**Kick-off: six-axis robot arm on a pedestal, for tending moulding machines**

Our customer runs its own injection moulding halls and pays for every repair. Operators there still reach between the platens by hand. It wants a floor-standing six-axis arm with a gripper tool that takes out two mouldings, turns them over and lays them down. We plan 1,000 a year.

**Work.** The arm carries 12 kg at the tool flange, with the load's centre up to 200 mm ahead of the wrist centre and 80 mm off the tool axis. The wrist centre must reach 1,300 mm from the vertical axis. The arm slews at least 150° each way, the wrist bends 120° each way and the tool turns 300° each way. The three main axes reach 200°/s. Repeatability is ±0.1 mm.

**First job.** The mould's centre is 1,150 mm above the floor, and the mould opens 200 mm. The tool goes in 350 mm deep. The two mouldings weigh up to 0.2 kg each, sit 144 mm apart, and each offers a rib 6 mm thick.

**Site.** Concrete floor, with 650 mm square free for the foot. The hall's hoist limits the whole station to 300 kg. There is oil mist, and the machines are hosed down, so the arm is sealed to IP67. The supply is 200 V with a mean draw of 2 kW, and air at 6 bar. The controller is a separate project. The tool face follows ISO 9409-1-40-4-M6.

**Upkeep.** A plant fitter must be able to change any axis motor with hand tools while the arm stays on its stand.

**Cost.** Works cost is €18,000 without the controller.

**Our side.** We are a machine builder with a foundry and a machine shop. Tooling for any one piece must pay for itself within a year's run, and heat treatment of light alloys has to be bought outside.

## Design

**What the load does at full stretch**

The worst holding case is the arm level and straight. With estimated link masses, the moment about the shoulder is (15 kg × 0.3 m + 17 × 0.65 + 10.5 × 1.05 + 2.5 × 1.3 + 12 × 1.5) × 9.81, about 470 N m. The elbow sees about 180 N m in the same way. At the wrist the load sits √(200² + 80²) = 215 mm from the centre, which gives 25 N m, and 9.4 N m about the tool axis. Inertia about the vertical axis is about 70 kg m².

**Raising the shoulder to the mould**

On the floor, the shoulder would be 440 mm high and the mould 710 mm above it. A point 1,300 mm out is 1,150 mm from the shoulder axis, so the arm would need √(1,150² + 710²) = 1,352 mm, and it has 1,304. A 690 mm pedestal puts the shoulder at 1,130 mm, almost level with the mould. The links are 150 mm forward, 600 mm of upper arm, then 140 up and 690 along the forearm: 150 + 600 + 704 = 1,454 mm.

The pedestal is a welded box of S235 plate. Its top is faced after welding, because welding pulls it out of flat.

**An upper arm on one side**

A forked upper arm loads its joints evenly, but its cross-piece stops the forearm from folding. I put the arm on the left, about 125 mm from the centre plane, and the elbow swings past it through 276°. The price is a twist of 42 kg × 9.81 × 0.125 = 52 N m, small beside the bending.

The arm's narrowest section is about 95 by 60 mm with 7 mm walls. Taken as a square-cornered box, it has a section modulus of about 47,000 mm³. The shoulder's 1,250 N m peak gives 27 MPa.

**Three heavy joints without a balancer**

A spring balancer would ease the shoulder, but it is one more wearing part for the customer to repair. A 2 kW motor on a 119:1 cycloidal reducer holds 500 N m continuously, the reducer's limit, against 470. The elbow has 2.4 N m × 107.66 × 0.8, about 205 N m, against 180. Planetary gearboxes cost less, but 5 arcminutes of backlash is 2.1 mm at full reach.

At the base, a motor on the axis would force the cables round the outside. It hangs 84 mm off the axis instead, and drives a hollow reducer through a 26:86 gear pair, 104:1 in all. The cables rise through a 42 mm bore. Its peak of 1,100 N m gives 1,100 / 70 = 16 rad/s², so 200°/s takes 0.22 s.

**A narrow wrist**

A motor in line with the wrist's bending axis would stand about 170 mm from the centreline. Both wrist motors therefore lie across the forearm and drive by belts, under covers that end 84 mm out. Strain wave units of 50:1 do the reduction. Continuous torque is 36 N m for forearm roll, 33 for wrist bend and 22 for tool roll. The tool drive crosses the bending axis through a mitre gear pair.

The roll joint's bearing takes 258 N m of tilt. At rest a full load puts about 115 N m on it, so the controller must limit acceleration.

**Leads that survive a turning tool**

A rotary union with a slip ring would carry air and signal through the flange, but it costs money and wears. The leads loop outside instead, through three acetal eyes that turn freely on the tool tube, and are tied only at its far end. A full turn then lies in a spiral over 195 mm and takes √(195² + 154²) − 195 = 53 mm of slack. Wound flat at the root, it would take 154 mm.

The tube is 34 mm across. A moment of 25 N m gives 17 MPa at the ring grooves, before any notch factor. The grippers press with 27 N. At a friction of 0.3, two fingers hold 16 N, and a 0.2 kg moulding at 3 g needs 6.

**Iron below, aluminium above**

Base and turret are sand-cast grey iron: stiff and cheap, and no joint has to lift them. Iron links above the shoulder would use up its 30 N m of spare torque. Upper arm, elbow, forearm and wrist housing are therefore A356, sand cast round cores and sent out for T6. Pressure dies could not draw these hollow shapes, and would hardly pay back in 1,000 pieces.

Most covers are gravity die cast, with 3.5 mm walls and drafted sides, and need no heat treatment. Flat lids, stops and brackets are laser-cut, which needs no tool.

**Stops that are spent once**

An overrun of the base at 260°/s carries ½ × 70 × 4.54² = 720 J. A stop that stayed elastic would pass a far higher force into the castings. The base has a tooth of S355 that bends, and the shoulder an arc whose ends crush. Each is bolted on and renewed after a blow.

**One harness, clamped between joints**

The cable allows 360° of twist a metre. The base joint turns 170° over 0.56 m, or 304° a metre. The elbow is tied at the middle of its travel, which leaves 265. The forearm roll asks most, 190° over 0.6 m, or 317. Two ducts on the left carry the harness round shoulder and elbow. A connector in the elbow duct parts it, so a new roll belt can be passed over the wrist's leads.

**Build and repair**

The turret is built with its reducer, lowered onto the base and bolted from below. Shoulder reducer, upper arm, elbow, forearm and wrist follow, then the wrist's belts, the harness and the remaining covers.

The base motor comes out downward through the pedestal top. Shoulder and elbow motors come out to the right with their input gears. The roll motor drops through the elbow's belly, and the other two lie under the forearm covers. Each brake leaves with its motor, so the arm must be propped first. The battery that keeps the encoders' turn counts is changed from outside.

**Check against the brief**

- Payload 12 kg: holding torque is met at elbow (180 of 205 N m) and wrist (25 of 33), but not yet shown at the shoulder. That has only 6% to spare on estimated masses, so the links must be weighed, and lightened if they exceed it. The supplied grippers are for light mouldings only.
- Reach: met, 1,454 mm against 1,300.
- Travel: met, ±170° slew against 150°, ±140° bend against 120°, ±360° tool against 300°. The loop's swing at speed is to be tested.
- 200°/s: to be tested. All three motors must run above their rated speed, the shoulder's at 119 × 200 / 6 = 3,970 rpm, so their torque there has to be checked on the makers' curves.
- ±0.1 mm: to be tested.
- Mould: met. The slim part of the tool is 390 mm long for a depth of 350, and about 70 mm thick with its leads in an opening of 200. The grippers are 144 mm apart and open to 12 mm for the 6 mm ribs. The tool's roll turns the mouldings over.
- Foot: met, 535 by 580 mm within 650 square.
- Mass: met by estimate, 250 kg of 300.
- IP67: to be tested; it rests on gaskets and thread sealant applied by hand.
- 200 V: met by all six motors. Mean draw of 2 kW: to be tested in the real cycle.
- Air at 6 bar: met; the grippers' 27 N is rated at it.
- Tool face: met in its hole pattern, 25 mm pilot and 50 mm rim. The reducer's output is 63 mm across, so a plain flange would be 13 mm too wide for a tool that fits round the rim. The flange therefore ends in a 50 mm step, 6 mm high, notched so that its eight screws go in.
- Motor changes: met; socket screws free all six, and no joint is parted.
- Cost: not costed; a priced parts list has to be set against the €18,000. Sand castings, laser-cut plate and the outside tool loop serve it.
- Tooling: payback not shown. Each pattern, core box and cover die has to be priced against its saving on 1,000 pieces.

Weak spots: neither yielding stop has been struck; before release the base's must take 720 J on a rig, and the shoulder's 430 J. The elbow's stop does not bear a full-speed overrun. Whether it bears the drive's peak, 612 / 0.092 = 6,700 N, has to be worked out for its buffer, screw and seat. Fully folded, the forearm can meet the turret before that stop, so the controller's zones must prevent both. An overrun may come from the controller itself, so the elbow needs a stop that holds one at full speed and load. That need is missed, and the model has no such stop yet. With about 13 kg m² about the elbow, it must take ½ × 13 × 4.54² = 134 J besides the drive's push. What yields there, at what force and over what travel, has to be worked out, and whether the reducer's case screws and the upper arm bear it.

No elbow stop can save the turret, which the forearm meets first. The zone there is therefore safety-rated and watched apart from the motion control. It cuts the drives and drops the brakes, and its edge stands off the turret by the stopping distance, which is to be measured. The controller's project has to build it in.

design.py (build123d, millimetres) builds the pieces and their assembly, and ends with product, the parts list, where each made piece names the folder of its shop programs. Its other words: bodies: what moves as one, the first standing still; joins: how the copies of a body hold; joints: a tree, each at 0 in the pose drawn; stops: copies that meet at the end of a range; couples: gears, screws, belts and cables; cables: drawn only; order: each copy with the way it comes from, and how far; show: about six seconds of the product at work; stands: false if it is held, hung or bolted down; mounted: what a wall, door or bench holds; slack: loose by nature, but captive; yearly: how many are made in a year; spec: the ratings, loads, sizes and flows of such a product; drives: what moves each axis; tools: tool points with their payload; unit: two parts of one bought reducer or screw; tolerances: datums, sizes and fits that matter, by piece. Part 1 of 6:

FILE: design.py
"""Six-axis 12 kg robot arm on a pedestal, with a gripper tube for tending a moulding machine.

Each link is drawn in its own frame: X forward, Y to the robot's left, Z up, with the upper arm upright and the forearm level.
"""

import functools
import math
from bisect import bisect
from itertools import accumulate

from build123d import *


# ---------------------------------------------------------------- axes
PEDESTAL_H = 690
J2_X, J2_Z = 150, 440
UPPER_ARM, J4_OFFSET, FOREARM, FLANGE_X = 600, 140, 690, 106
POSE = {"J1": -22, "J2": 66, "J3": -19, "J4": -25, "J5": -40, "J6": 0}
J2 = (J2_X, J2_Z)
J3 = (0, UPPER_ARM)

# ---------------------------------------------------------------- shop sizes
DRAFT, STOCK, LEAD_IN = 1.5, 3, 0.5
SHELL, SHELL_STOCK = 3.5, 3
PITCH = {3: 0.5, 4: 0.7, 5: 0.8, 6: 1, 8: 1.25, 10: 1.5, 12: 1.75, 16: 2, 20: 2.5}
CLEAR = {3: 3.4, 4: 4.5, 5: 5.5, 6: 6.6, 8: 9, 10: 11, 16: 18}
HEAD = {3: 5.5, 4: 7, 5: 8.5, 6: 10, 8: 13, 10: 16, 16: 24}
SINK = {3: 6, 4: 8, 5: 10, 6: 11, 8: 14, 10: 18, 16: 26}
SOCKET = {3: 2.5, 4: 3, 5: 4, 6: 5, 8: 6, 10: 8, 16: 14}
DRILL_POINT, JIG_POINT = 140, 118
EDGE_BREAK = 0.3  # cut edges that a hand meets are chamfered by this before painting; where a mill does it, it is not drawn
# Beside a pilot or a round dowel, a dowel has a diamond head, which bears on two lands and gives way toward it
PIN_GRIP = {3: 0.012, 4: 0.014, 5: 0.014, 6: 0.014, 8: 0.02, 10: 0.022}  # of its shank, ground to r6, in an H7 hole
PIN_PLAY, PIN_LAND, PIN_FLANK = 0.02, 0.2, 30  # of its head in an H7 hole; a land's width in diameters; angle of the flanks


def polar(r, angle, centre=(0, 0)):
    return centre[0] + r * math.cos(math.radians(angle)), centre[1] + r * math.sin(math.radians(angle))


def circle_of(d, count, first=0, centre=(0, 0)):
    """A bolt circle."""
    return [polar(d / 2, first + k * 360 / count, centre) for k in range(count)]


def corners(du, dv, centre=(0, 0)):
    """Four places, du and dv to each side of the centre, counter-clockwise."""
    return [(centre[0] + a * du, centre[1] + b * dv) for a, b in ((1, -1), (1, 1), (-1, 1), (-1, -1))]


def both_sides(points):
    return [*points, *((u, -v, *rest) for u, v, *rest in reversed(points))]


def box(u0, u1, v0, v1, r):
    """An outline is a list of circles (u, v, radius), counter-clockwise, joined by tangents; a negative radius is a hollow."""
    return [(u1 - r, v0 + r, r), (u1 - r, v1 - r, r), (u0 + r, v1 - r, r), (u0 + r, v0 + r, r)]


# ---------------------------------------------------------------- pedestal
FLOOR_T, PED_WALL_T, PED_SIDE_T, PED_TOP_T, PED_TOP_STOCK = 12, 10, 6, 18, 2
PED_FRONT, PED_BACK, PED_HALF, PED_TOP_HALF, PED_SHOULDER = 165, -235, 238, 152, -105
PED_FLOOR = FLOOR_T - PEDESTAL_H
PED_WINDOW = (212, -255, -520)
PED_SLOTS = [(y, -152) for y in (-143, 0, 143)]
PED_SLOT = (92, 36)
PED_INSET, PED_BEND_R = 6, 8
FLOOR_PLATE = box(-300, 235, -290, 290, 20)
ANCHORS = [*corners(232, 205, (-33, 0)), (90, -265), (90, 265)]

# ---------------------------------------------------------------- base and J1
FOOT, FOOT_T, FOOT_BOLTS = 296, 22, corners(125, 125)
FOOT_DOWELS, FOOT_DOWEL = [(0, -137), (0, 137)], (10, 24)
BASE_H, BASE_WALL, BASE_LIP, BASE_BACK = 182, 10, 29, -168
BASE_BODY = both_sides([(-156, -66, 18), (-128, -114, -30), (-52, -96, 30), (50, -96, 30), (96, -48, 30)])
BASE_WINDOW, BASE_FRAME = box(-55, 55, 19, 146, 10), 17
GASKET_T, GASKET_SEAT = 3, (5, 2)  # foam, squeezed by a third in the connector plate's recess: its width and depth
BOTTOM, BOTTOM_T, BOTTOM_Z = both_sides([(-146, -62, 18), (-52, -94, 30), (50, -94, 30), (94, -48, 30)]), 2.5, 5.5
BOTTOM_SCREWS = both_sides([(-125, -82), (-52, -118), (50, -118), (118, -40)])
TOOLING_D, TOOLING_SINK = 6.6, (14, 4)  # holes by which the iron castings are screwed to the mill's plate
FOOT_TOOLING, DECK_TOOLING, TURRET_TOOLING = corners(88, 134), both_sides([(-84, -76), (80, -80)]), circle_of(68, 4, 45)[2:]
DECK_R, DECK_TOP, DECK_WIDEST = 134, 228, 200
DECK_TAIL = box(-172, -40, -82, 82, 20)
DECK_BOSS, BASE_LUG, BASE_LUG_Z, BASE_LUG_HOLE = box(116, 140, -22, 22, 10), box(100, 132, -14, 14, 5), 62, (0, 36)
DECK_BOLTS = both_sides([(-152, -62), (-52, -106), (50, -106), (106, -48)])
DECK_DOWELS, DECK_DOWEL = [(0, -108), (108, 0)], (8, 20)
PANEL_T, PANEL_OUTLINE = 4, box(-72, 72, 6, 160, 8)
PANEL_SCREWS = [(y, z) for y in (-65, 65) for z in (16, 83, 150)]
PLUG_HOLE, PLUG_FLANGE, PLUG_PITCH = (35, 82), box(-21.5, 21.5, -56.5, 56.5, 4), (16, 51.5)  # heavy connector housing, size 16B
PLUG_AT, PLUG_GASKET = (-30, 83), (1, 0.8)  # gasket: free, squeezed
PLUG_SCREWS = corners(*PLUG_PITCH, PLUG_AT)
PANEL_SOCKETS, PANEL_AIR, EARTH_AT, ENCODER_AT = [(10, 61), (40, 61)], [(10, 87), (40, 87)], (25, 74), (40, 34)
BOARD_AT, BOARD_SIZE, BOARD_T, BOARD_POST = (24, 121), (56, 42), 1.6, 6
BOARD_HOLES, BOARD_R = corners(24, 17), 3
BATTERY_AT, BATTERY_D, BATTERY_DEPTH, EARTH_TAG = (9, 34), 18, 40, (8, 10)
J1_MODULE, J1_PINION_TEETH, J1_GEAR_TEETH, J1_BACKLASH = 1.5, 26, 86, 0.08
J1_MOTOR_AT = (-J1_MODULE * (J1_PINION_TEETH + J1_GEAR_TEETH) / 2, 0)
J1_TEETH_Z = (205, 218)
J1_SEAT, J1_CARRIER_D, J1_CARRIER_TOP = 224, 176, 292  # hollow cycloidal reducer, size 50
J1_CASE_D, J1_CASE_Z, J1_SPIGOT_D, J1_SPIGOT_TOP = 222, (240, 260), 191, 282
J1_CASE_BOLTS = circle_of(208, 8, 22.5)
J1_CARRIER_BOLTS = [polar(79, s * (10 + 22 * k)) for s in (-1, 1) for k in range(6)]
J1_SUN_D, J1_GEAR_BOLTS, J1_GEAR_HUB = 96, circle_of(84, 4, 45), (72, 221)
SLEEVE_D, SLEEVE_BORE, SLEEVE_Z, SLEEVE_FLANGE = 50, 42, (180, 313), (74, 297)
SLEEVE_BOLTS = circle_of(64, 4, 45)
B6810, B6001 = (50, 65, 7), (12, 28, 8)
SEAT_GRIP, JOURNAL_GRIP, PILOT_PLAY = 0.015, 0.01, 0.1  # bearing seats N7, journals k5; the pilots of the upper arm's dowelled hubs
SEAL_CONE = 20  # a shaft enters its lip seal by a cone of this angle, DIN 3760
J1_SEAL, J1_SEAL_Z, SLEEVE_TIP, SLEEVE_ROOM = (48, 65, 8), 193, 44.5, 303
# J1's stop is a padded tooth of tough steel, whose foot is let into the base top; a hard dog in the turret's rim meets it.
# At full speed, reach and load (720 J) the tooth yields at 40 kN, bends by 36 degrees while J1 runs on by 7, and is then renewed
STOP_X, STOP_Z, STOP_FOOT, STOP_TOOTH = (-166, -146), (188, 206, 231, 245), 92, (22, 16)  # z: seat, top of foot, end of taper, top of tooth; the tooth's width at root and top
STOP_MIDDLE, STOP_ANGLE, STOP_ROOT_R = sum(STOP_X) / 2, 171.5, 5
STOP_SCREWS, STOP_PAD = [(STOP_MIDDLE, y) for y in (-34, 34)], (20, 12, 4)
DOG_X, DOG_W, DOG_Z, DOG_NOSE_X, DOG_SCREWS = (114, 168), 26, (235, 259), 145, [(123, 0), (139, 0)]
BUFFER_D, BUFFER_H, BUFFER_FLOOR, BUFFER_SPIGOT = 28, 14, 4, (16, 4)

# ---------------------------------------------------------------- turret and J2
TURRET_Z, TURRET_R, TURRET_WALL, TURRET_FLOOR = 231, 140, 9, 315
TURRET_DOME = [(140, 258), (134, 272), (112, 297), (88, 311), (40, 317)]
TURRET_NECK, TURRET_NECK_Y = [(128, 296, 36), (266, 320, -90), (J2_X, J2_Z - 12, 66), (60, 370, 20), (50, 292, 22)], (-62, 50)
TURRET_SKIRT = [(z, x0, x1, y0, y1, 2.6, 0) for z, x0, x1, y0, y1 in (
    (256, -40, 134, -116, 116), (280, -20, 146, -98, 96), (300, 0, 160, -82, 72), (325, 30, 171, -72, 58), (352, 60, 182, -66, 52), (380, 90, 190, -64, 50))]
TURRET_BOX, TURRET_BOX_Y, TURRET_TOP = [(66, 282, 18), (66, 375, 18), (-56, 373, 20), (-116, 338, 18), (-116, 280, 18)], (-72, 62), 390
TURRET_ROOM = [(141, 338, 23), (149, 362, 20), (60, 371, 12), (-54, 371, 12), (-113, 337, 12), (-113, 327, 12)]
LID_AT, LID_SIZE, LID_T = (2, -5), (112, 104), 3
LID_SCREWS = corners(48, 44, LID_AT)
EYE_BOLTS = [(-108, 20, 372), (-45, -98, 336)]
EYE_BOSS = (26, 30)  # in the box, under the rear eye bolt: across, deep
NOSE_LUG, TAIL_LUG, EYE_BOSS_Y = box(110, 172, 248, 284, 10), box(-119, -82, 248, 266, 8), -116
J1_OUTLET, J1_OUTLET_Z, OUTLET_RING = (-45, -62), 303, (6, 5)  # the used grease rises from the reducer through an O-ring
PORT, PORT_Y = (-50, 332), 118
PORT_SCREWS, PORT_DOWELS = corners(38, 17, PORT), circle_of(96, 2, 0, PORT)
PORT_HOLE = box(PORT[0] - 27, PORT[0] + 27, PORT[1] - 22, PORT[1] + 22, 12)
J2_BARREL_R, J2_COVER_Y, J2_MOTOR_Y, J2_CASE_Y = 88, -75, -45, 58
J2_COVER = {"r": 85, "lobe": (0, -66, 45), "length": 180, "taper": 13, "wall": 4.5, "seat": 30, "m": 5, "screws": [polar(74, a) for a in (0, 90, 180)] + [(0, -100)]}
# J2's stop is an arc of tough steel, dowelled to a rib on the barrel; a tyred pin in the arm's lug meets its flat ends.
# They bear the drive's peak (13 kN). At full speed, reach and load (430 J) the eye in the end closes by some 14 at 30 kN, and the arc is then renewed.
J2_LUG_R, J2_STOP_R, J2_STOP_ANGLE = 112, 99, -53
J2_STOP_RADII, J2_STOP_SPAN, J2_STOP_Y, J2_STOP_T, J2_STOP_EYE = (84, 112), (42, 134), 73, 15, 17
J2_STOP_BOLTS, J2_STOP_DOWELS = ([polar(100, sum(J2_STOP_SPAN) / 2 + s * a) for s in (-1, 1)] for a in (7, 20))
STOP_DOWEL, STOP_PIN = (12, 30, 16), (20, 45, 30)  # diameter, length, depth in the casting
STOP_DOWEL_GRIP, STOP_PIN_GRIP = 0.025, 0.035  # both are ground to r6, for their H7 holes
STOP_DOWEL_ZONE = 0.015  # the dowel holes' position tolerance
J2_PAD = [(80, 36), (86, 36), (92, 46), (112, 47), (111, J2_STOP_Y + STOCK), (85, J2_STOP_Y + STOCK), (84, J2_CASE_Y), (80, J2_CASE_Y)]
J2_PAD_HALF, J2_BOSS, J2_BOSS_Y = 62, box(J2_X + 70, J2_X + 91, J2_Z - 11, J2_Z + 11, 6), 34
TURRET_SIDE_HOLE = (-92, 330)

# cycloidal reducers of J2 and J3, from the face of their flange but for the case's rim
RV2 = {"d": 165, "t": 18, "bolts": circle_of(152, 16, 11.25), "m": 6, "spigot": (136, 22), "carrier": 122, "back": 28, "out": 37,
       "out bolts": circle_of(92, 9), "out m": 10, "input": 30, "input from": -95, "input to": 30}
RV3_CIRCLE = (122, 12)
RV3 = {"d": 133, "t": 16, "bolts": circle_of(*RV3_CIRCLE), "m": 5, "spigot": (110, 22), "carrier": 94, "back": 29, "out": 33,
       "out bolts": circle_of(72, 9), "out m": 8, "input": 30, "input from": -104, "input to": 1}
HUB_DOWEL_AT, HUB_DOWEL = (28, 60), (8, 16, 9)  # radius, angle; diameter, length, depth in the carrier
CARRIER_DOWEL, GREASE_WAYS = polar(HUB_DOWEL_AT[0], -HUB_DOWEL_AT[1]), (7, [(0, -15), (0, 15)])  # the ways past the crank gears

# AC servo motors, from the face of their flange, which is flat; J1 and J2 have the flange FF115
MOTOR_J1 = {"side": 100, "corner": 135, "spigot": 95, "circle": 115, "m": 8, "flange": 10, "stator": 98, "brake": 38, "encoder": 28, "shaft": (19, 28), "key": 6, "end m": 6}
MOTOR_J2 = {**MOTOR_J1, "stator": 117, "shaft": (19, 55)}
MOTOR_J3 = {"side": 80, "corner": 106, "spigot": 70, "circle": 90, "m": 6, "flange": 8, "stator": 68, "brake": 32, "encoder": 22, "shaft": (19, 35), "key": 6, "end m": 6}
MOTOR_W = {"side": 60, "corner": 81, "spigot": 50, "circle": 70, "m": 4, "flange": 7, "stator": 46, "brake": 24, "encoder": 18, "shaft": (11, 22), "key": 4, "end m": 4}
MOTOR_J5 = {**MOTOR_W, "stator": 66}
COLLAR, SPIGOT_H, MOTOR_SEAL = 8, 3, (23, 35, 7)
MOTOR_CORD, MOTOR_RECESS = 1.5, (4.2, 1.15)  # the O-ring round a spigot, and its recess in the casting: more than the spigot across, deep

# ---------------------------------------------------------------- upper arm
ARM_WALL, ARM_PARTING, HUB_FACE, HUB_SEAT, HUB_FLOOR = 7, 112, 90, 95, 110
ARM_ROWS = [(z, x0, x1, y0, y1, (4.5, 7), ARM_PARTING) for z, x0, x1, y0, y1 in (
    (15, -72, 77, 93, 162), (100, -54, 80, 93, 161), (200, -36, 81, 93, 156), (320, -25, 77, 93, 152),
    (430, -29, 66, 93, 153), (510, -41, 57, 93, 156), (590, -56, 56, 93, 159))]
J2_HUB, J3_HUB = (84, 174, 112), (66, 165, 88)  # radius, outer face, mouth
CLAMP_RINGS, WEAR_T, ARM_EARTH = {"J2": (72, 4), "J3": (56, 3)}, 1.5, (0, -24)  # the rings under the hub screws: bore, thickness
HATCH_AT, HATCH_SIZE, HATCH_T, HATCH_Y = (24, 296), (62, 138), 2.5, 95.5
HATCH_TIE = (HATCH_AT[0], HATCH_AT[1] - 24)
HATCH_SCREWS = [(HATCH_AT[0] + x, HATCH_AT[1] + z) for x in (-23, 23) for z in (-56, 0, 56)]
J3_STOP_R, J3_STOP_ANGLE, J3_STOP_SPAN, J3_STOP_T, J3_STOP_D = 92, 43, (-29, 29), 10, 138

# ---------------------------------------------------------------- cable ducts
SHOULDER_DUCT = [(J2_X, J2_Z, 80), (-45, 500, -122), (-78, 340, 36), (-78, 324, 36), (5, 334, 48), (175, 215, -140)]
SHOULDER_CROWN = [*SHOULDER_DUCT[:2], (-30, 338, 36), (-30, 324, 36), *SHOULDER_DUCT[4:]]
SHOULDER_TAIL = [(-20, 325, 32), (-20, 339, 32), (-78, 339, 32), (-78, 325, 32)]
SHOULDER_Y = (177, 200, 240)  # floor, seam, crown
DUCT_WALL, COVER_SEAT = 5, 6
COVER_BOSS = 11  # inside a cover, round each counterbore
SHOULDER_SCREWS = [polar(75.5, a, J2) for a in (-45, 40, 115, 160)] + [(31, 399), (-30, 374.5), (-88.5, 368), (-100.5, 306.5), (-35, 291.5), (34, 300.5), (85, 330), (143, 357)]
SHOULDER_SEAL = (116, 128, 8)
SEAL_SEAT, SEAL_FLOOR, SEAL_SQUEEZE, DUCT_DOWEL = 4, 8, 1, (5, 12, 7)  # dowel: diameter, length, depth in turret or elbow
ELBOW_DUCT = [(0, 0, 72), (160, 15, -84), (116, 138, 42), (150, -40, 222)]
ELBOW_DUCT_CROWN = [(0, 0, 72), (160, 15, -84), (82, 124, 42), (150, -40, 218)]
ELBOW_Y = (168, 192, 236)
ELBOW_SCREWS = [polar(67.5, a) for a in (-8, -75, 195)] + [(-18.5, 97), (52.5, 154.5), (137, 169), (113.5, 90.5), (80, 52.5)]
ELBOW_SEAL = (92, 104, 8)
ELBOW_PORT, ELBOW_PORT_R, ELBOW_PORT_Y, ELBOW_FLANGE_T = [(138, 140), (116, 138)], 62, 74, 7
ELBOW_TUBE = [(80, [(136, 140, 47), (116, 138, 47)]), (125, [(130, 140, 42), (106, 134, 42)]), (169, [(115, 138, 38), (88, 126, 38)])]
ELBOW_PORT_SCREWS = [polar(55, a, ELBOW_PORT[0]) for a in (-72, -38, 0, 38, 80)] + [polar(55, a, ELBOW_PORT[1]) for a in (100, 132, 278)]
ELBOW_DOWELS = [polar(55, a, centre) for a, centre in zip((19, 200), ELBOW_PORT)]

# ---------------------------------------------------------------- elbow, J3 and J4
ELBOW_WALL, NOSE_X = 6, 238
ELBOW_ROWS = [(x, z0, z1, -w, w, n, 0) for x, z0, z1, w, n in (
    (-70, 57, 69, 6, 2.2), (-68, 42, 86, 21, 2.2), (-63, 27, 106, 35, 2.3), (-55, 15, 129, 48, 2.4), (-46, 9, 151, 57, 2.5), (-33, 6, 172, 63, 2.6),
    (5, 16, 197, 68, 2.8), (55, 44, 207, 70, 3), (120, 72, 209, 70, 3), (190, 75, 209, 69, 2.5), (NOSE_X + 6, 72, 208, 68, 2))]
J3_BARREL_R, J3_COVER_Y, J3_MOTOR_Y, J3_MOTOR_WALL, J3_CASE_Y = 75, -90, -50, 21, 62
J3_FACE_D = 2 * J3_BARREL_R + 5  # the reducer's face is sunk into the elbow's side, where a pad inside keeps the wall whole
J3_COVER = {"r": 69, "lobe": (0, 56, 38), "length": 105, "taper": 8, "wall": SHELL, "seat": 22, "m": 4, "screws": [polar(60, a) for a in (0, 180, 270)] + [(0, 85)]}
J3_COVER_RIM = 3  # the boss under the cover follows its outline, this much wider at its root, so that the whole rim seals
ELBOW_PADS, ELBOW_PAD_TOP = (72, 134), 213
ELBOW_BLANKS = [(z, [(x, -24), (x, 24)]) for x, z in ((30, 200), (-8, 184))]  # seat, places
BLANK_BOSS = (16, 15)  # inside, under each seat: across, deep
ELBOW_SWELL = ((40, -47, 104), 28), ((178, -61, 122), 11)  # the tapering swell along its right side: centre and radius of each end
BELLY_Z, BELLY_X, BELLY_HALF, BELLY_DEPTH, BELLY_SEAT, BELLY_FLOOR = 76, (61, 218), 53, 22, 5.5, 17
BELLY_HOLE, BELT_HOLE = box(67, 183, -47.5, 47.5, 6), box(165, 205, -23, 23, 8)  # the J4 motor draws back 15 in them, out of its belt
BELLY_SCREWS = both_sides([(111, -48.5), (210.5, -14)])
J4_SEAT, J4_FACE, J4_BACK = 214, 244, 202  # hollow strain wave unit, size 25
J4_CASE_D, J4_SPIGOT_D, J4_OUT_D, J4_TUBE = 110, 92, 85, (29, 38, 184.5)
J4_CASE_BOLTS, J4_OUT_BOLTS = circle_of(102, 8, 22.5), circle_of(72, 8, 22.5)
J4_CENTRES, J4_MOTOR_X, J4_TEETH, J4_BACK_OFF = 49.4, 173, 30, 15  # belt 225-5M
J4_MOTOR_Z = J4_OFFSET - J4_CENTRES
# The J4 motor's plate has two feet, which are screwed up against the belly face; shims of 1 to 3 under them tension the belt
J4_FOOT_X, J4_FOOT_PITCH, J4_FOOT_Y, J4_FOOT_L, J4_SHIM = 193, 8, (33, 44), 28, (20, 2)
J4_FEET = corners(J4_FOOT_PITCH / 2, sum(J4_FOOT_Y) / 2, (J4_FOOT_X, 0))
J4_DOWELS, J4_RING, WRIST_DOWEL = circle_of(72, 2, 90), (62, 82, 3), (5, 12)  # the ring under the output screws: bore, outside, thickness
J4_LINER = (24, 28, 171, 54, 2)  # bore, outside, start, flange, its thickness

# Each gear chamber is filled through one port, while air and used grease leave by another: side, seat, end, place.
# J1, J2 and J3 have their outlets beyond the reducer, the last two in the upper arm's hubs; their second port on the motor's side vents the first fill.
HUB_SUMP, HUB_OUTLET = (40, 3), (-15, 102.5)  # the recess over the carrier's ways; x and y of the outlet's corner
GREASE_PORTS = {
    "base": [("+X", DECK_R + 4, 66, (0, 211))],
    "turret": [("-Y", EYE_BOSS_Y + 1, J1_OUTLET[1], (J1_OUTLET[0], J1_OUTLET_Z)), ("+X", J2_X + J2_BARREL_R + 1, J2_X + 58, (22, J2_Z)), ("+Z", J2_Z + J2_BARREL_R - 2, J2_Z + 55, (J2_X, -15))],
    "upper arm": [("-X", 2 - size[0], HUB_OUTLET[0], (HUB_OUTLET[1], z)) for size, z in ((J2_HUB, 0), (J3_HUB, UPPER_ARM))],
    "elbow": [("-Z", 2 - J3_BARREL_R, -46, (0, 20)), ("-X", 2 - J3_BARREL_R, -45, (-20, 0))],
    "wrist": [("+Z", 39, 23, (0, -8)), ("-Z", -39, -23, (0, -8))],
}
# With an axis at zero, a reamed hole in each of its two links stands beside the other, and a two-pin gauge goes in: side, face, place
ZERO_PIN = (4, 5)
ZERO_HOLES = {
    "base": [("-Y", 1 - DECK_R, (0, 218))],
    "turret": [("-Y", -TURRET_R, (0, 243)), ("+X", J2_X + J2_BARREL_R - 1, (46, J2_Z))],
    "upper arm": [("+X", J2_HUB[0] - 1, (101, 0)), ("-X", 1 - J3_HUB[0], (116, UPPER_ARM))],
    "elbow": [("-X", 1 - J3_BARREL_R, (50, 0)), ("+Z", 208, (230, 0))],
    "forearm": [("+Z", 68, (249, 0)), ("+Z", 55, (FOREARM, -50))],
    "wrist": [("+Z", 41, (0, -24)), ("+Z", 43, (52, 0))],
    "flange": [("+Y", 31.5, (0, 95))],
}

# ---------------------------------------------------------------- forearm and wrist
NECK_X, NECK_R, NECK_WALL_X = 239.5, 68, 256
FORE_HALF, FORE_R, FORE_WALL, FORE_COVER_Y, FORK_GAP, FORK_X = 55, 55, 6.5, 84, 45.5, 605
SCOOP_R, FORK_WALL, FORK_STOCK, SCOOP_PAD_X = 47, 10, 2.5, 570
FORE_ACCESS = [((FORK_X if abs(y) > abs(z) else SCOOP_PAD_X) - 1, (y, z)) for y, z in J4_OUT_BOLTS]  # plugged holes for the driver: seat, place
FORE_OUTLINE = [(FOREARM, 0, FORE_R), (264, FORE_R - 12, 12), (264, 12 - FORE_R, 12)]
FORE_CROWN = [(FOREARM, 0, FORE_R), (296, FORE_R - 12, 12), (296, 12 - FORE_R, 12)]
FORE_RAIL, FORE_WINDOW_HALF, FORE_SCREW_R, FORE_SEAT = 40, 32, 50.5, FORE_HALF + COVER_SEAT
FORE_SCREWS = both_sides([(x, -FORE_SCREW_R) for x in (278, 380, 480, 580, 652)] + [polar(FORE_SCREW_R, -72, (FOREARM, 0))]) + [(FOREARM + FORE_SCREW_R, 0), (260, 0)]
J5_RANGE = 140
J5_CENTRES, J6_CENTRES = 252.5, 162.5  # belts 615-5M and 425-5M
J5_MOTOR_X, J6_MOTOR_X, MOTOR_FACE = FOREARM - J5_CENTRES, FOREARM - J6_CENTRES, 53
FORE_WINDOWS = [(272, 380), *((x - 46, x + 33) for x in (J5_MOTOR_X, J6_MOTOR_X))]
PLATE_T, PLATE_SIZE, PLATE_BOLTS, PLATE_SLOT = 4, (76, 86), corners(30, 38), 8.5
POT_X, POT_D, POT_H, POT_FLANGE, POT_Z = 366, 40, 30, (62, 4), 54
POT_SCREWS, FORE_BLANKS = circle_of(52, 4, 45), [(420, -18), (420, 18)]
SOCKET_H, TOOL_PLUG_H = 12, 22
AIR_ELBOWS, AIR_PAD_Y, AIR_STUD, AIR_STUD_L = [(346, -6), (360, -6)], FORE_COVER_Y - 8, 3.5, 14
COVER_HOLES = [(430, -20), (455, -20)]
TINE_BORE, TINE_FLANGE, TINE_BOLTS = 72, 90, circle_of(82, 8)
J5_RIM_Y, HOLDER_RIM_Y, RIM_PLAY = FORE_HALF + 5, FORE_HALF + 4, 0.3  # the flanges of J5 unit and bearing holder; the covers' bosses are milled clear of them
WRIST_R, WRIST_NOSE_R, WRIST_NOSE_X, WRIST_RIGHT, WRIST_LEFT = 41, 44, 58, -44, 34
J5_OUT_D, J5_OUT_Y, J5_CASE_Y, J5_WALL_Y = 50, -30, (33, 63.5), -22  # strain wave unit, size 20, which reaches into the wrist
J5_OUT_BOLTS = [polar(20, s * (67.5 + 45 * k)) for s in (-1, 1) for k in range(3)]
J5_DOWELS, J5_RING = circle_of(40, 2, 90), (50, 14.5, 4)  # the plate under the output screws: across, its flat beside the mitre wheel, thickness
J5_CASE_DOWELS, J5_CASE_DOWEL = circle_of(82, 2, 67.5), (3, 10)
TRUNNION_SPIGOT, TRUNNION_FLANGE, TRUNNION_BOLTS, TRUNNION_BEARING_Y = 53, (71, 43), circle_of(63, 4, 45), 54
TINE_SEAL, SHAFT_SEAL, SHAFT_SEAL_Y, BEARING_FLOAT = (55, 68, 8), (16, 24, 4), 47, 0.5
PULLEY_Y = MOTOR_FACE + COLLAR
MITRE_MODULE, MITRE_TEETH, MITRE_FACE, MITRE_SPIRAL, MITRE_BACK, MITRE_ROOM = 2, 24, 8, 35, 33, (54, 16)
PINION_HUB = 24  # 4 of wall over the keyway's corners
SHIM, PINION_SHIM, SET_FLAT = 0.5, 1.5, 0.5  # the shims that set the mesh; depth of the flats under set screws
J6_SPIGOT, J6_RING_X, J6_FACE, J6_OUT_D, J6_TUBE = (70, 45), (76, 86), 90, 63, (24, 30, 27)
J6_CASE_BOLTS, J6_OUT_BOLTS = circle_of(80, 8, 22.5), circle_of(52, 8, 22.5)
J6_RECESS, J6_DOWEL, J6_O_RING = (32, 5), (0, -26), (23, 2)
J6_LINER, J6_LINER_X = (20, 23, -41, 31, 2), J6_FACE - J6_RECESS[1]
LINER_PLAY = 0.3  # under the tool flange's spigot, so that the tool flange seats on the reducer alone
LINER_END = J6_LINER_X + J6_LINER[4] - LINER_PLAY
WRIST_SEAL = (23, 32, 5)  # its lip faces the grease
TOOL_BOLTS, TOOL_RECESS, TOOL_DOWEL = circle_of(40, 4, 45), (25, 4), (0, 20)  # ISO 9409-1-40-4-M6
TOOL_STEP = (50, 6)  # the standard's rim, which stands on the wider flange: diameter, height
FLANGE_RIM_X = FLANGE_X - TOOL_STEP[1]
FLANGE_PIN, TOOL_PIN = (4, 10), (6, 12)  # diameter, length

# toothed belts, 5 mm pitch and 9 wide
BELT_PITCH, BELT_LINE, BELT_BACK, BELT_W = 5, 0.57, 1.7, 9
GROOVE_R, GROOVE_DEPTH, GROOVE_FLARE, GROOVE_TIP_R = 1.6, 2.2, 6, 0.5  # the HTD 5M groove: root radius, depth, flank angle, tip radius
PULLEY_HUB, PULLEY_FLANGE, PULLEY_L, RIM_D, RIM_T, END_WASHER_T = (18, 3.5), 1, 15, 42, 1, 2

# harness clamps, one between each two joints that it passes
CLAMP_T, CLAMP_POSTS, POST_L = 3, [(46, -36), (46, 36)], 90
J1_LOOP_R, J1_LOOP_Z = 37, 65  # the bundle hangs in a U between its clamp and the J1 axis
J1_BUSH = (2 * J1_LOOP_R, 0)
BUSHES = {"J1": (31.5, 38), "Port": (28, 34), "J4": (17, 48)}  # bore, seat
BUSH_L, BUSH_FLANGE, PORT_BUSH, PORT_SEAT_Y = 8, 3, (-48, 336), PORT_Y + 8
TIE_BORE, TIE_HEIGHT, TIE_REACH, STANDOFF = 27.5, 18, 14, (7.1, 15)
ARM_TIE_Y = HATCH_Y - HATCH_T + STANDOFF[1]
# The connector under the elbow duct's cover clamps the bundle, and parts it so that a new J4 belt can be passed over the wrist's leads
JUNCTION_AT, JUNCTION_Y, JUNCTION_ANGLE, JUNCTION_SIZE, JUNCTION_EARS = (40, 92), 184, 32, (44, 34, 32), (7, 23, 3)  # ears: along, aside, thickness
JUNCTION_SCREWS = [polar(s * JUNCTION_EARS[1], JUNCTION_ANGLE + 90, polar(JUNCTION_EARS[0], JUNCTION_ANGLE, JUNCTION_AT)) for s in (-1, 1)]

# ---------------------------------------------------------------- tool
ADAPTER_D, ADAPTER_T, TUBE_D, TUBE_BORE, TUBE_SPIGOT = 62, 12, 34, 28, 36
TUBE_X = (FLANGE_X + ADAPTER_T, 394)
TUBE_SCREWS = (12, 26)
PLUG_T, BAR_T, BAR_SIZE = 4, 10, (200, 34)
BAR_X = TUBE_X[1] + PLUG_T
BAR_SCREWS, BAR_TIES, BAR_LEAD = corners(6.5, 6.5), (-35, 35), (8, 3)  # the sensor leads lie on the bar: how far forward, how thick
GRIPPER_Y, GRIPPER_SIZE, GRIPPER_SCREW_Y = 72, (48, 56, 28), 16
GRIPPER_PORT_X, GRIPPER_SWITCH_X = 22, 24  # the air port is on the left side of each, the switch on top
JAW_X, JAW_Y, JAW_SIZE, JAW_STROKE = BAR_X + BAR_T + GRIPPER_SIZE[0], 14, (22, 6, 10), 3
JAW_GUIDE = (12, 18, 20)  # a jaw's foot: deep, long, across
FINGER_SIZE, FINGER_HOLES, FINGER_PAD_HOLES = (90, 8, 12), (6, 14), (48, 68)
# The leads are tied to the tube at its far end only. Before that they slide through three eyes that swivel on it, so J6 lays them in a long spiral
EYES, TIE_X = (156, 221, 286), 351
EYE_T, EYE_WALL, EYE_PLAY, EYE_SLOT, EYE_Z = 3, 3, 0.5, (18, 8), 24.5  # play: on the tube, and between the two retaining rings
RETAINER, RETAINER_GAP, RETAINER_GROOVE = (32.3, 38.8, 1.5), 4, 1.6  # a snap ring, which has no ears to catch the leads, in the groove of DIN 471 for 34
RETAINERS = [x + s * (EYE_T + EYE_PLAY + RETAINER_GROOVE) / 2 for x in EYES for s in (-1, 1)]
SPLITTER, SPLITTER_H = box(-7, 21, -7, 7, 2), 10


# ================================================================ modelling helpers
def spot(side, level, u=0, v=0):
    """The point (u, v) of the plane at that level: (y, z) across X, (x, z) across Y, (x, y) across Z."""
    return Vector({"X": (level, u, v), "Y": (u, level, v), "Z": (u, v, level)}[side[-1]])


def sign(side):
    return -1 if side[0] == "-" else 1


def at(side, level, u=0, v=0, turn=0):
    """A place whose z looks out of that side."""
    return Plane(spot(side, level, u, v), x_dir=spot(side, 0, 1, 0), z_dir=spot(side, sign(side))).location * Rot(0, 0, turn)


def seats(side, level, points):
    return [at(side, level, *p) for p in points]


def moved(points, centre):
    return [(u + centre[0], v + centre[1], *rest) for u, v, *rest in points]


def mirrored(points):
    return [(-u, v) for u, v in points]


def tangents(circles):
    """For each circle, the angle of the outward normal where the outline arrives and where it leaves."""
    leave = [math.atan2(b[1] - a[1], b[0] - a[0]) - math.acos((a[2] - b[2]) / math.dist(a[:2], b[:2])) for a, b in zip(circles, circles[1:] + circles[:1])]
    return [(a, a + (b - a) % math.tau if c[2] > 0 else a - (a - b) % math.tau) for c, a, b in zip(circles, leave[-1:] + leave[:-1], leave)]


def inset(circles, d, least=3):
    """The outline moved inward; a corner that would vanish keeps the least radius."""
    out = []
    for (u, v, r), (a, b) in zip(circles, tangents(circles)):
        back = max(least - (r - d), 0) if r > 0 else 0
        reach = back / math.cos((b - a) / 2) if back else 0
        out.append((u - reach * math.cos((a + b) / 2), v - reach * math.sin((a + b) / 2), r - d + back))
    return out


def outline(circles, side="+Z", level=0):
    arcs = [[spot(side, level, u + r * math.cos(t), v + r * math.sin(t)) for t in (a, (a + b) / 2, b)] for (u, v, r), (a, b) in zip(circles, tangents(circles))]
    return Wire([e for arc, after in zip(arcs, arcs[1:] + arcs[:1]) for e in (Edge.make_three_point_arc(*arc), Edge.make_line(arc[2], after[0]))])


def prism(circles, side, start, end):
    return Solid.extrude(Face(outline(circles, side, start)), spot(side, end - start))


def lofted(side, sections, ruled=False):
    return Solid.make_loft([outline(circles, side, level) for level, circles in sections], ruled)


def lean(height, angle=DRAFT):
    return abs(height) * math.tan(math.radians(angle))


def mound(circles, side, start, end, edge=0, draft=DRAFT):
    """The outline at start, drafted toward end, where its edge is rounded."""
    solid = lofted(side, [(start, circles), (end, inset(circles, lean(end - start, draft)))], ruled=True)
    top = solid.faces().sort_by_distance(spot(side, 10000 * (end - start)))[0]
    return solid.fillet(edge, top.edges()) if edge else solid


def slab(circles, side, low, high, parting=0, edge=(0, 0)):
    """Drafted both ways from the parting."""
    solid = lofted(side, [(low, inset(circles, lean(low - parting))), (parting, circles), (high, inset(circles, lean(high - parting)))], ruled=True)
    for level, r in zip((low, high), edge):
        if r:
            solid = solid.fillet(r, [e for e in solid.edges() if all(abs(e.position_at(t).dot(spot(side, 1)) - level) < 1e-4 for t in (0, 0.5, 1))])
    return solid


def crown(circles, side, rim, top, reach, wall=0, toward=None, fullness=2.4):
    """A cover's outside, from its rim up to a flat that lies reach inside it; with wall, the room under it."""
    way = math.copysign(1, top - rim)
    foot, height, sections = rim - way * SHELL_STOCK, abs(top - rim) + SHELL_STOCK - wall, []
    for k in range(8):
        t = k / 8 * math.pi / 2
        rise = math.sin(t) / math.sin(7 / 16 * math.pi)
        fall = 0.12 * rise + 0.88 * ((1 - math.cos(t)) / (1 - math.cos(7 / 16 * math.pi))) ** (fullness / 2)
        shape = [tuple(a + (b - a) * fall for a, b in zip(c, e)) for c, e in zip(circles, toward or circles)]
        sections.append((foot + way * height * rise, inset(shape, wall + (reach - wall * 0.6) * fall, least=8 - wall)))
    return lofted(side, sections)


def half_section(profile):
    """The face that a piece is turned from: (radius, z) in the XZ plane."""
    return Face(Wire.make_polygon([(r, 0, z) for r, z in profile]))


def turned(profile, side="+Z", centre=(0, 0)):
    """A solid of revolution about an axis along that side; profile: (radius, level)."""
    face = Face(Wire.make_polygon([spot(side, level, centre[0] + r, centre[1]) for r, level in profile]))
    return Solid.revolve(face, 360, Axis(spot(side, 0, *centre), spot(side, 1)))


def rod(d, side, start, end, centre=(0, 0), bore=0):
    return turned([(bore / 2, start), (d / 2, start), (d / 2, end), (bore / 2, end)], side, centre)


def boss(d, side, free, root, centre, draft=2):
    """A drafted column, d across at its free end."""
    return turned([(0, free), (d / 2, free), (d / 2 + lean(root - free, draft), root), (0, root)], side, centre)


def spindle(one, other):
    """A cone with round ends; each end: centre, radius."""
    (a, ra), (b, rb) = one, other
    axis = Vector(b) - Vector(a)
    half = Face(outline([(0, 0, ra), (0, axis.length, rb)], "+Y")) & block(0, 2 * ra, -1, 1, -2 * ra, 2 * axis.length)
    return Plane(a, x_dir=axis.cross(Vector(0, 0, -1)), z_dir=axis) * Solid.revolve(half.face(), 360, Axis.Z)


def blend(solid, r):
    """Adds the solid to the casting being built, with a fillet where they meet."""
    add(solid)
    fillet(edges(Select.NEW), r)


def block(x0, x1, y0, y1, z0, z1):
    return Solid.make_box(x1 - x0, y1 - y0, z1 - z0, Plane((x0, y0, z0)))


def section(x, y0, y1, z0, z1, n, mid, slope):
    """The outline across X at x: y0 to y1 wide at height mid, z0 to z1 high. n: 2 an ellipse, 6 nearly square; (above, below). Both halves lean in from mid by slope."""
    y, half, edges = (y0 + y1) / 2, (y1 - y0) / 2, []
    for high, power in zip((z1 - mid, z0 - mid), n):
        tilt = min(slope * abs(high), 0.6 * half)
        turns = [k * math.pi / 400 for k in range(401)]
        rise = [abs(math.sin(t)) ** (2 / power) if 0 < k < 400 else 0 for k, t in enumerate(turns)]
        fine = [Vector(x, y + (half - tilt * r) * math.copysign(abs(math.cos(t)) ** (2 / power), math.cos(t)), mid + high * r) for t, r in zip(turns, rise)]
        run = [0, *accumulate((b - a).length for a, b in zip(fine, fine[1:]))]
        spots = [(bisect(run, s := run[-1] * k / 12) - 1, s) for k in range(1, 12)]
        points = [fine[0], *(fine[i] + (fine[i + 1] - fine[i]) * ((s - run[i]) / (run[i + 1] - run[i])) for i, s in spots), fine[-1]]
        ways = [Vector(0, -tilt, way * high).normalized() * (run[-1] / 12) for way in (1, -1)]
        edges.append(Edge.make_spline(points, ways, parameters=list(range(13)), scale=False))
    return Wire(edges)


def even(rows, count):
    """Rows at even steps, on curves that pass through the given ones and never overshoot them."""
    flat = [(*r[:5], *(r[5] if isinstance(r[5], tuple) else (r[5], r[5])), r[6]) for r in rows]
    steps = [math.hypot(b[0] - a[0], max(abs(v - u) for u, v in zip(a[1:5], b[1:5]))) for a, b in zip(flat, flat[1:])]
    rates = [[(v - u) / h for u, v in zip(a, b)] for a, b, h in zip(flat, flat[1:], steps)]
    slopes = [rates[0], *([2 * p * q / (p + q) if p * q > 0 else 0 for p, q in zip(a, b)] for a, b in zip(rates, rates[1:])), rates[-1]]
    out = []
    for i in range(count):
        s, k = i * sum(steps) / (count - 1), 0
        while k < len(steps) - 1 and s > steps[k]:
            s, k = s - steps[k], k + 1
        t, h = s / steps[k], steps[k]
        r = [(1 + 2 * t) * (1 - t) ** 2 * a + t * (1 - t) ** 2 * h * p + t * t * (3 - 2 * t) * b + t * t * (t - 1) * h * q for a, b, p, q in zip(flat[k], flat[k + 1], slopes[k], slopes[k + 1])]
        out.append((*r[:5], (r[5], r[6]), r[7]))
    return out


def body(rows, plane, wall=0, count=22):
    """A smooth solid through rows (x, y0, y1, z0, z1, n, mid) of that plane; with wall, the room inside."""
    if wall:
        slope = lambda k, i: (rows[min(k + 1, len(rows) - 1)][i] - rows[max(k - 1, 0)][i]) / (rows[min(k + 1, len(rows) - 1)][0] - rows[max(k - 1, 0)][0])
        rows = [(r[0] + wall * (k == 0), *(r[i] + wall * math.hypot(1, slope(k, i)) * (1 if i % 2 else -1) for i in range(1, 5)), *r[5:]) for k, r in enumerate(rows)]
    rows = even(rows, count)
    near = [(rows[max(k - 1, 0)], rows[min(k + 1, len(rows) - 1)]) for k in range(len(rows))]
    steep = [min(math.hypot(1, max(abs(b[1] - a[1]), abs(b[2] - a[2])) / (b[0] - a[0])), 4) for a, b in near]
    return Solid.make_loft([plane * section(*r, lean(s)) for r, s in zip(rows, steep)])


# ---------------------------------------------------------------- machined features
# Each cuts the part being built from one side, and is kept in FEATURES for the piece's programs.
FEATURES = []


def cut(tools, **feature):
    FEATURES.append(feature)
    add(tools, mode=Mode.SUBTRACT)


def face_off(side, level, u0, u1, v0, v1, stock=8, name="face"):
    """All above level, within the rectangle."""
    a, b = spot(side, level, u0, v0), spot(side, level + sign(side) * stock, u1, v1)
    cut([block(*(f(p, q) for p, q in zip(a, b) for f in (min, max)))], kind="face", side=side, level=level, area=(u0, u1, v0, v1), stock=stock, name=name)


def bore(side, top, floor, d, centre=(0, 0), cored=0, fit=False, line=None, name="bore"):
    """A round pocket; cored: the diameter that is open before it. A fit is H7 and has a lead-in; line: (side, level) of the one pass that bores two seats."""
    mouth = [(d / 2, top - sign(side) * LEAD_IN), (d / 2 + LEAD_IN, top)] if fit else [(d / 2, top)]
    cut([turned([(0, floor), (d / 2, floor), *mouth, (0, top)], side, centre)], kind="bore", side=side, top=top, floor=floor, d=d, centre=centre, cored=cored, fit=fit, line=line, name=name)


def pocket(side, top, floor, circles, cored=False, name="pocket"):
    """cored: its middle is open before it."""
    cut([prism(circles, side, floor, top)], kind="pocket", side=side, top=top, floor=floor, circles=circles, cored=cored, name=name)


def point(d, angle=DRILL_POINT):
    return d / 2 / math.tan(math.radians(angle / 2))

def drill(side, top, bottom, d, points, flat=False, ream=False, angle=DRILL_POINT, name="holes"):
    """Full diameter from top to bottom."""
    tip = bottom - sign(side) * (0 if flat else point(d, angle))
    cut([turned([(0, tip), (d / 2, bottom), (d / 2, top), (0, top)], side, p) for p in points], kind="drill", side=side, top=top, bottom=bottom, d=d, points=points, flat=flat, ream=ream, name=name)


def tap(side, top, m, depth, points, pitch=None, name="threads"):
    """Threads at their major diameter, drilled three pitches deeper."""
    pitch = pitch or PITCH[m]
    end, core = top - sign(side) * depth, round(m - pitch, 1)
    bottom = end - sign(side) * 3 * pitch
    profile = [(0, bottom - sign(side) * point(core)), (core / 2, bottom), (core / 2, end), (m / 2, end), (m / 2, top), (0, top)]
    cut([turned(profile, side, p) for p in points], kind="tap", side=side, top=top, end=end, bottom=bottom, m=m, pitch=pitch, core=core, points=points, name=name)


def counterbore(side, top, seat, bottom, m, points, name="screw holes"):
    drill(side, top, seat, SINK[m], points, flat=True, name="counterbores for " + name)
    drill(side, seat, bottom, CLEAR[m], points, name=name)


def back_face(side, level, d, hole, name):
    """A face that looks away from that side, reached through the hole in its middle."""
    cut([rod(d, side, level, level - sign(side) * (STOCK + 1))], kind="back_face", side=side, level=level, d=d, hole=hole, name=name)


def grease_ports(link):
    for side, seat, end, centre in GREASE_PORTS[link]:
        tap(side, seat + sign(side) * 2, 8, 12, [centre], pitch=1, name="grease plug")
        drill(side, seat - sign(side) * 13, end, 5, [centre], name="grease passage")


def zero_holes(link):
    for side, face, centre in ZERO_HOLES[link]:
        drill(side, face + sign(side), face - sign(side) * ZERO_PIN[1], ZERO_PIN[0], [centre], ream=True, name="zero pin hole")


def access_holes(side, places, above):
    """above: how far the wall's outside may stand above a plug's seat."""
    for seat, centre in places:
        tap(side, seat + sign(side) * above, 10, above + 12, [centre], pitch=1, name="access plug")


def motor_bolts(motor, centre=(0, 0)):
    return circle_of(motor["circle"], 4, 45, centre)


def motor_seat(side, face, depth, motor, centre=(0, 0), cored=0, line=None):
    """The pilot of a motor that closes a grease chamber, with the recess for its O-ring."""
    floor = face - sign(side) * MOTOR_RECESS[1]
    bore(side, face, floor, motor["spigot"] + MOTOR_RECESS[0], centre, cored=cored, name="O-ring recess")
    bore(side, floor, face - sign(side) * depth, motor["spigot"], centre, cored=cored, fit=True, line=line, name="motor pilot")


# ================================================================ castings
# Upper arm, elbow, forearm and wrist housing are A356-T6: solution treated, quenched and aged before they are machined.
# name_outside() is the casting with its machining stock, name_room() what its core keeps free.
@functools.cache
def base_outside():
    with BuildPart() as casting:
        add(mound(box(-FOOT / 2, FOOT / 2, -FOOT / 2, FOOT / 2, 20), "+Z", -STOCK, FOOT_T, edge=4))
        blend(mound(BASE_BODY, "+Z", -STOCK, BASE_H + STOCK, draft=1.1), 6)
        blend(mound(BASE_LUG, "+Z", 10, BASE_LUG_Z, edge=3), 3)
        for x, y in FOOT_BOLTS:
            add(mound(box(x - 20, x + 20, y - 20, y + 20, 17), "+Z", 10, FOOT_T + 6, edge=2))
    return casting.part


@functools.cache
def base_room():
    lip = BASE_H - 24
    with BuildPart() as core:
        add(lofted("+Z", [(z, inset(BASE_BODY, d)) for z, d in ((-STOCK - 1, BASE_WALL + 5), (FOOT_T + 8, BASE_WALL + 1), (lip - 14, BASE_WALL + 3), (lip, BASE_LIP), (BASE_H + STOCK + 1, BASE_LIP))], ruled=True))
        add(block(BASE_BACK - 10, BASE_BACK + BASE_FRAME, -100, 100, -10, BASE_H), mode=Mode.SUBTRACT)
        add(prism(BASE_WINDOW, "+X", BASE_BACK - 10, BASE_BACK + BASE_FRAME + 1) & base_outside())
    return core.part


def tooling_holes(points, top, bottom, *sunk):
    """sunk: the faces (side, level) that are milled over the screws' heads."""
    for side, level in sunk:
        drill(side, level + sign(side) * STOCK, level - sign(side) * TOOLING_SINK[1], TOOLING_SINK[0], points, angle=JIG_POINT, name="tooling holes")
    drill("-Z", bottom, top + 1, TOOLING_D, points, name="tooling holes")


def make_base():
    with BuildPart() as base:
        add(base_outside())
        add(base_room(), mode=Mode.SUBTRACT)
        tooling_holes(FOOT_TOOLING, FOOT_T, 0, ("-Z", 0))
        face_off("-Z", 0, -185, 160, -160, 160, name="mounting face")
        pocket("-Z", 0, BOTTOM_Z, inset(BOTTOM, -0.5), cored=True, name="cover recess")
        tap("-Z", BOTTOM_Z, 4, 8, BOTTOM_SCREWS, name="bottom cover screws")
        drill("-Z", 0, FOOT_DOWEL[1] / 2 + 2, FOOT_DOWEL[0], FOOT_DOWELS, ream=True, name="foot dowel holes")
        face_off("+Z", BASE_H, -185, 135, -135, 135, name="top face")
        drill("+Z", FOOT_T + 7, FOOT_T + 3, SINK[16], FOOT_BOLTS, flat=True, name="spot faces")
        drill("-Z", 0, FOOT_T + 4, CLEAR[16], FOOT_BOLTS, name="foot holes")
        tap("+Z", BASE_H, 8, 16, DECK_BOLTS, name="base top screws")
        tap("+Z", BASE_H, 10, 18.5, STOP_SCREWS, name="stop block screws")
        drill("+Z", BASE_H, BASE_H - 12, DECK_DOWEL[0], DECK_DOWELS, ream=True, name="dowel holes")
        for side, level in (("-Z", 0), ("+Z", BASE_H)):
            pocket(side, level, BASE_H / 2 - sign(side), box(BASE_BACK - 22, BASE_BACK, -100, 100, 10.5), name="connector face")
        tap("-X", BASE_BACK, 5, 10, PANEL_SCREWS, name="connector plate screws")
        tap("+X", extent(BASE_LUG, 0)[1], 6, 9, [BASE_LUG_HOLE], name="accessory thread")
    return base.part


@functools.cache
def base_top_outside():
    low, high = BASE_H - STOCK, DECK_TOP + STOCK
    with BuildPart() as casting:
        add(turned([(0, low), (DECK_R - 9, low), (DECK_R, DECK_WIDEST), (DECK_R - 1, high), (0, high)]))
        add(slab(DECK_TAIL, "+Z", low, high, DECK_WIDEST))
        add(slab(DECK_BOSS, "+Z", DECK_WIDEST - 4, DECK_TOP - 5, DECK_WIDEST, edge=(2, 3)))
        add(turned([(0, DECK_WIDEST + 6), (61, DECK_WIDEST + 6), (65, DECK_WIDEST + 10), (66, high), (0, high)]), mode=Mode.SUBTRACT)
    return casting.part


def make_base_top():
    """Carries the J1 reducer above and the J1 motor below; the gears run in its pockets."""
    with BuildPart() as top:
        add(base_top_outside())
        tooling_holes(DECK_TOOLING, DECK_TOP, BASE_H, ("-Z", BASE_H), ("+Z", DECK_TOP))
        face_off("-Z", BASE_H, -185, 145, -145, 145, name="underside")
        face_off("+Z", DECK_TOP, -185, 145, -145, 145, name="top face")
        bore("+Z", DECK_TOP, J1_SEAT, J1_CARRIER_D, cored=128, fit=True, name="reducer pilot")
        bore("+Z", J1_SEAT, DECK_WIDEST + 7, 136, cored=122, name="gear chamber")
        bore("+Z", DECK_WIDEST + 7, J1_TEETH_Z[0] - 2, 136, name="gear chamber floor")
        bore("+Z", J1_TEETH_Z[0] - 2, BASE_H - 1, SLEEVE_D + 2, name="sleeve bore")
        bore("+Z", J1_TEETH_Z[0] - 2, J1_SEAL_Z, J1_SEAL[1], cored=SLEEVE_D + 2, fit=True, name="seal seat")
        motor_seat("-Z", BASE_H, SPIGOT_H + 1, MOTOR_J1, J1_MOTOR_AT)
        bore("-Z", BASE_H + 4, J1_TEETH_Z[1] + 2, 48, J1_MOTOR_AT, name="pinion chamber")
        tap("-Z", BASE_H, 8, 13, motor_bolts(MOTOR_J1, J1_MOTOR_AT), name="motor screws")
        drill("-Z", BASE_H, J1_SEAT + 1, CLEAR[8], J1_CARRIER_BOLTS, name="carrier screws")
        drill("-Z", BASE_H, BASE_H + 12, DECK_DOWEL[0], DECK_DOWELS, ream=True, name="dowel holes")
        tap("-Z", BASE_H, 5, 10, CLAMP_POSTS, name="harness posts")
        counterbore("+Z", DECK_TOP, DECK_TOP - 9, BASE_H - 1, 8, DECK_BOLTS, name="base screws")
        pocket("+Z", DECK_TOP, STOP_Z[0], box(STOP_X[0] - 16, STOP_X[1] + 9, -STOP_FOOT / 2 - 0.3, STOP_FOOT / 2 + 0.3, 8.5), name="stop block seat")
        drill("-Z", BASE_H, STOP_Z[0] + 1, CLEAR[10], STOP_SCREWS, name="stop block screws")
        grease_ports("base")
        zero_holes("base")
    return top.part


UPRIGHT = Plane((0, 0, 0), x_dir=(0, 0, 1), z_dir=(0, 1, 0))


def teardrop(cover, centre=(0, 0)):
    return moved([(0, 0, cover["r"]), cover["lobe"]], centre)


def barrel(r, cover_y, case_y, centre=(0, 0)):
    low, high = cover_y - STOCK, case_y + STOCK
    return turned([(0, low), (r - lean(low), low), (r, 0), (r - lean(high), high), (0, high)], "+Y", centre)


@functools.cache
def turret_outside():
    low = TURRET_Z - STOCK
    with BuildPart() as shoulder:
        add(slab(TURRET_NECK, "+Y", *TURRET_NECK_Y, edge=(14, 14)))
        blend(barrel(J2_BARREL_R, J2_COVER_Y, J2_CASE_Y, J2), 8)
        add(mound(moved([(0, -22, 73), (0, -66, 48)], J2), "+Y", 0, J2_COVER_Y - STOCK))
    with BuildPart() as casting:
        with BuildSketch(Plane.XZ):
            with BuildLine():
                Polyline((0, TURRET_DOME[-1][1] + 1), (0, low - 4), (TURRET_R, low - 4), TURRET_DOME[0])
                Spline(*TURRET_DOME, tangents=((0, 1), (-1, 0.05)))
                Line(TURRET_DOME[-1], (0, TURRET_DOME[-1][1] + 1))
            make_face()
        revolve(axis=Axis.Z)
        add(slab(box(-160, 160, low - 3, 340, 5), "+Y", -150, 150), mode=Mode.INTERSECT)
        add(body(TURRET_SKIRT, UPRIGHT))
        blend(slab(TURRET_BOX, "+Y", *TURRET_BOX_Y, edge=(8, 8)), 2.5)
        add(slab(NOSE_LUG, "+Y", -30, 30, edge=(6, 6)))
        add(mound(inset(SHOULDER_TAIL, -2), "+Y", 0, PORT_Y + STOCK))
        blend(mound(TAIL_LUG, "+Y", 0, -118, edge=2), 3)
        x, y, z = EYE_BOLTS[0]
        blend(slab(box(x - 22, x + 30, 325, z + STOCK, 5), "+Y", -6, y + 22, edge=(3, 3)), 3)
        x, y, z = EYE_BOLTS[1]
        blend(mound(box(x - 24, x + 24, 270, z + STOCK + lean(y), 8), "+Y", 0, EYE_BOSS_Y, edge=4), 2.5)
        add(shoulder.part)
        add(turned(J2_PAD, "+Y", J2) & mound(box(J2_X - J2_PAD_HALF, J2_X + J2_PAD_HALF, J2_Z + 40, J2_Z + 125, 5), "+Y", 0, J2_STOP_Y + STOCK + 1))
        add(slab(J2_BOSS, "+Y", -6, J2_BOSS_Y, edge=(3, 3)))
    return casting.part


@functools.cache
def turret_room():
    grease = rod(2 * 66, "+Y", J2_MOTOR_Y - STOCK, 80, J2)
    seat = rod(2 * 84, "+Y", 20, 80, J2)
    with BuildPart() as core:
        add(prism(TURRET_ROOM, "+Y", TURRET_NECK_Y[0] + TURRET_WALL, TURRET_NECK_Y[1] - TURRET_WALL))
        add(prism(PORT_HOLE, "+Y", 0, PORT_Y + STOCK + 1))
        add(prism(moved(box(-40, 40, -36, 36, 14), LID_AT), "+Z", 360, TURRET_TOP + 6))
        add([grease, seat, *(boss(EYE_BOSS[0], "+Z", z - EYE_BOSS[1], z, (x, y)) for x, y, z in EYE_BOLTS[:1])], mode=Mode.SUBTRACT)
        add([boss(15, "+Z", TURRET_TOP - 16, TURRET_TOP, p) for p in LID_SCREWS], mode=Mode.SUBTRACT)
        add(turned([(0, TURRET_Z - 9), (108, TURRET_Z - 9), (108, 256), (92, 258), (92, 281), (86, 291), (37, 293), (37, 300), (24, 301), (24, 330), (0, 330)]))
        add(turned([(0, J2_COVER_Y - STOCK - 1), (67, J2_COVER_Y - STOCK - 1), (67, J2_MOTOR_Y - STOCK), (41, J2_MOTOR_Y - STOCK), (41, J2_MOTOR_Y + 22),
                    (57, J2_MOTOR_Y + 24), (60, 22), (64, 27), (65, J2_CASE_Y + STOCK + 1), (0, J2_CASE_Y + STOCK + 1)], "+Y", J2))
        add(prism(moved([(-8, -76, 15), (8, -76, 15)], J2), "+Y", J2_COVER_Y - STOCK - 1, J2_MOTOR_Y - STOCK - 2))
        add(prism(moved([(-8, -81, 10), (8, -81, 10)], J2), "+Y", J2_MOTOR_Y - 10, -30))
    return core.part
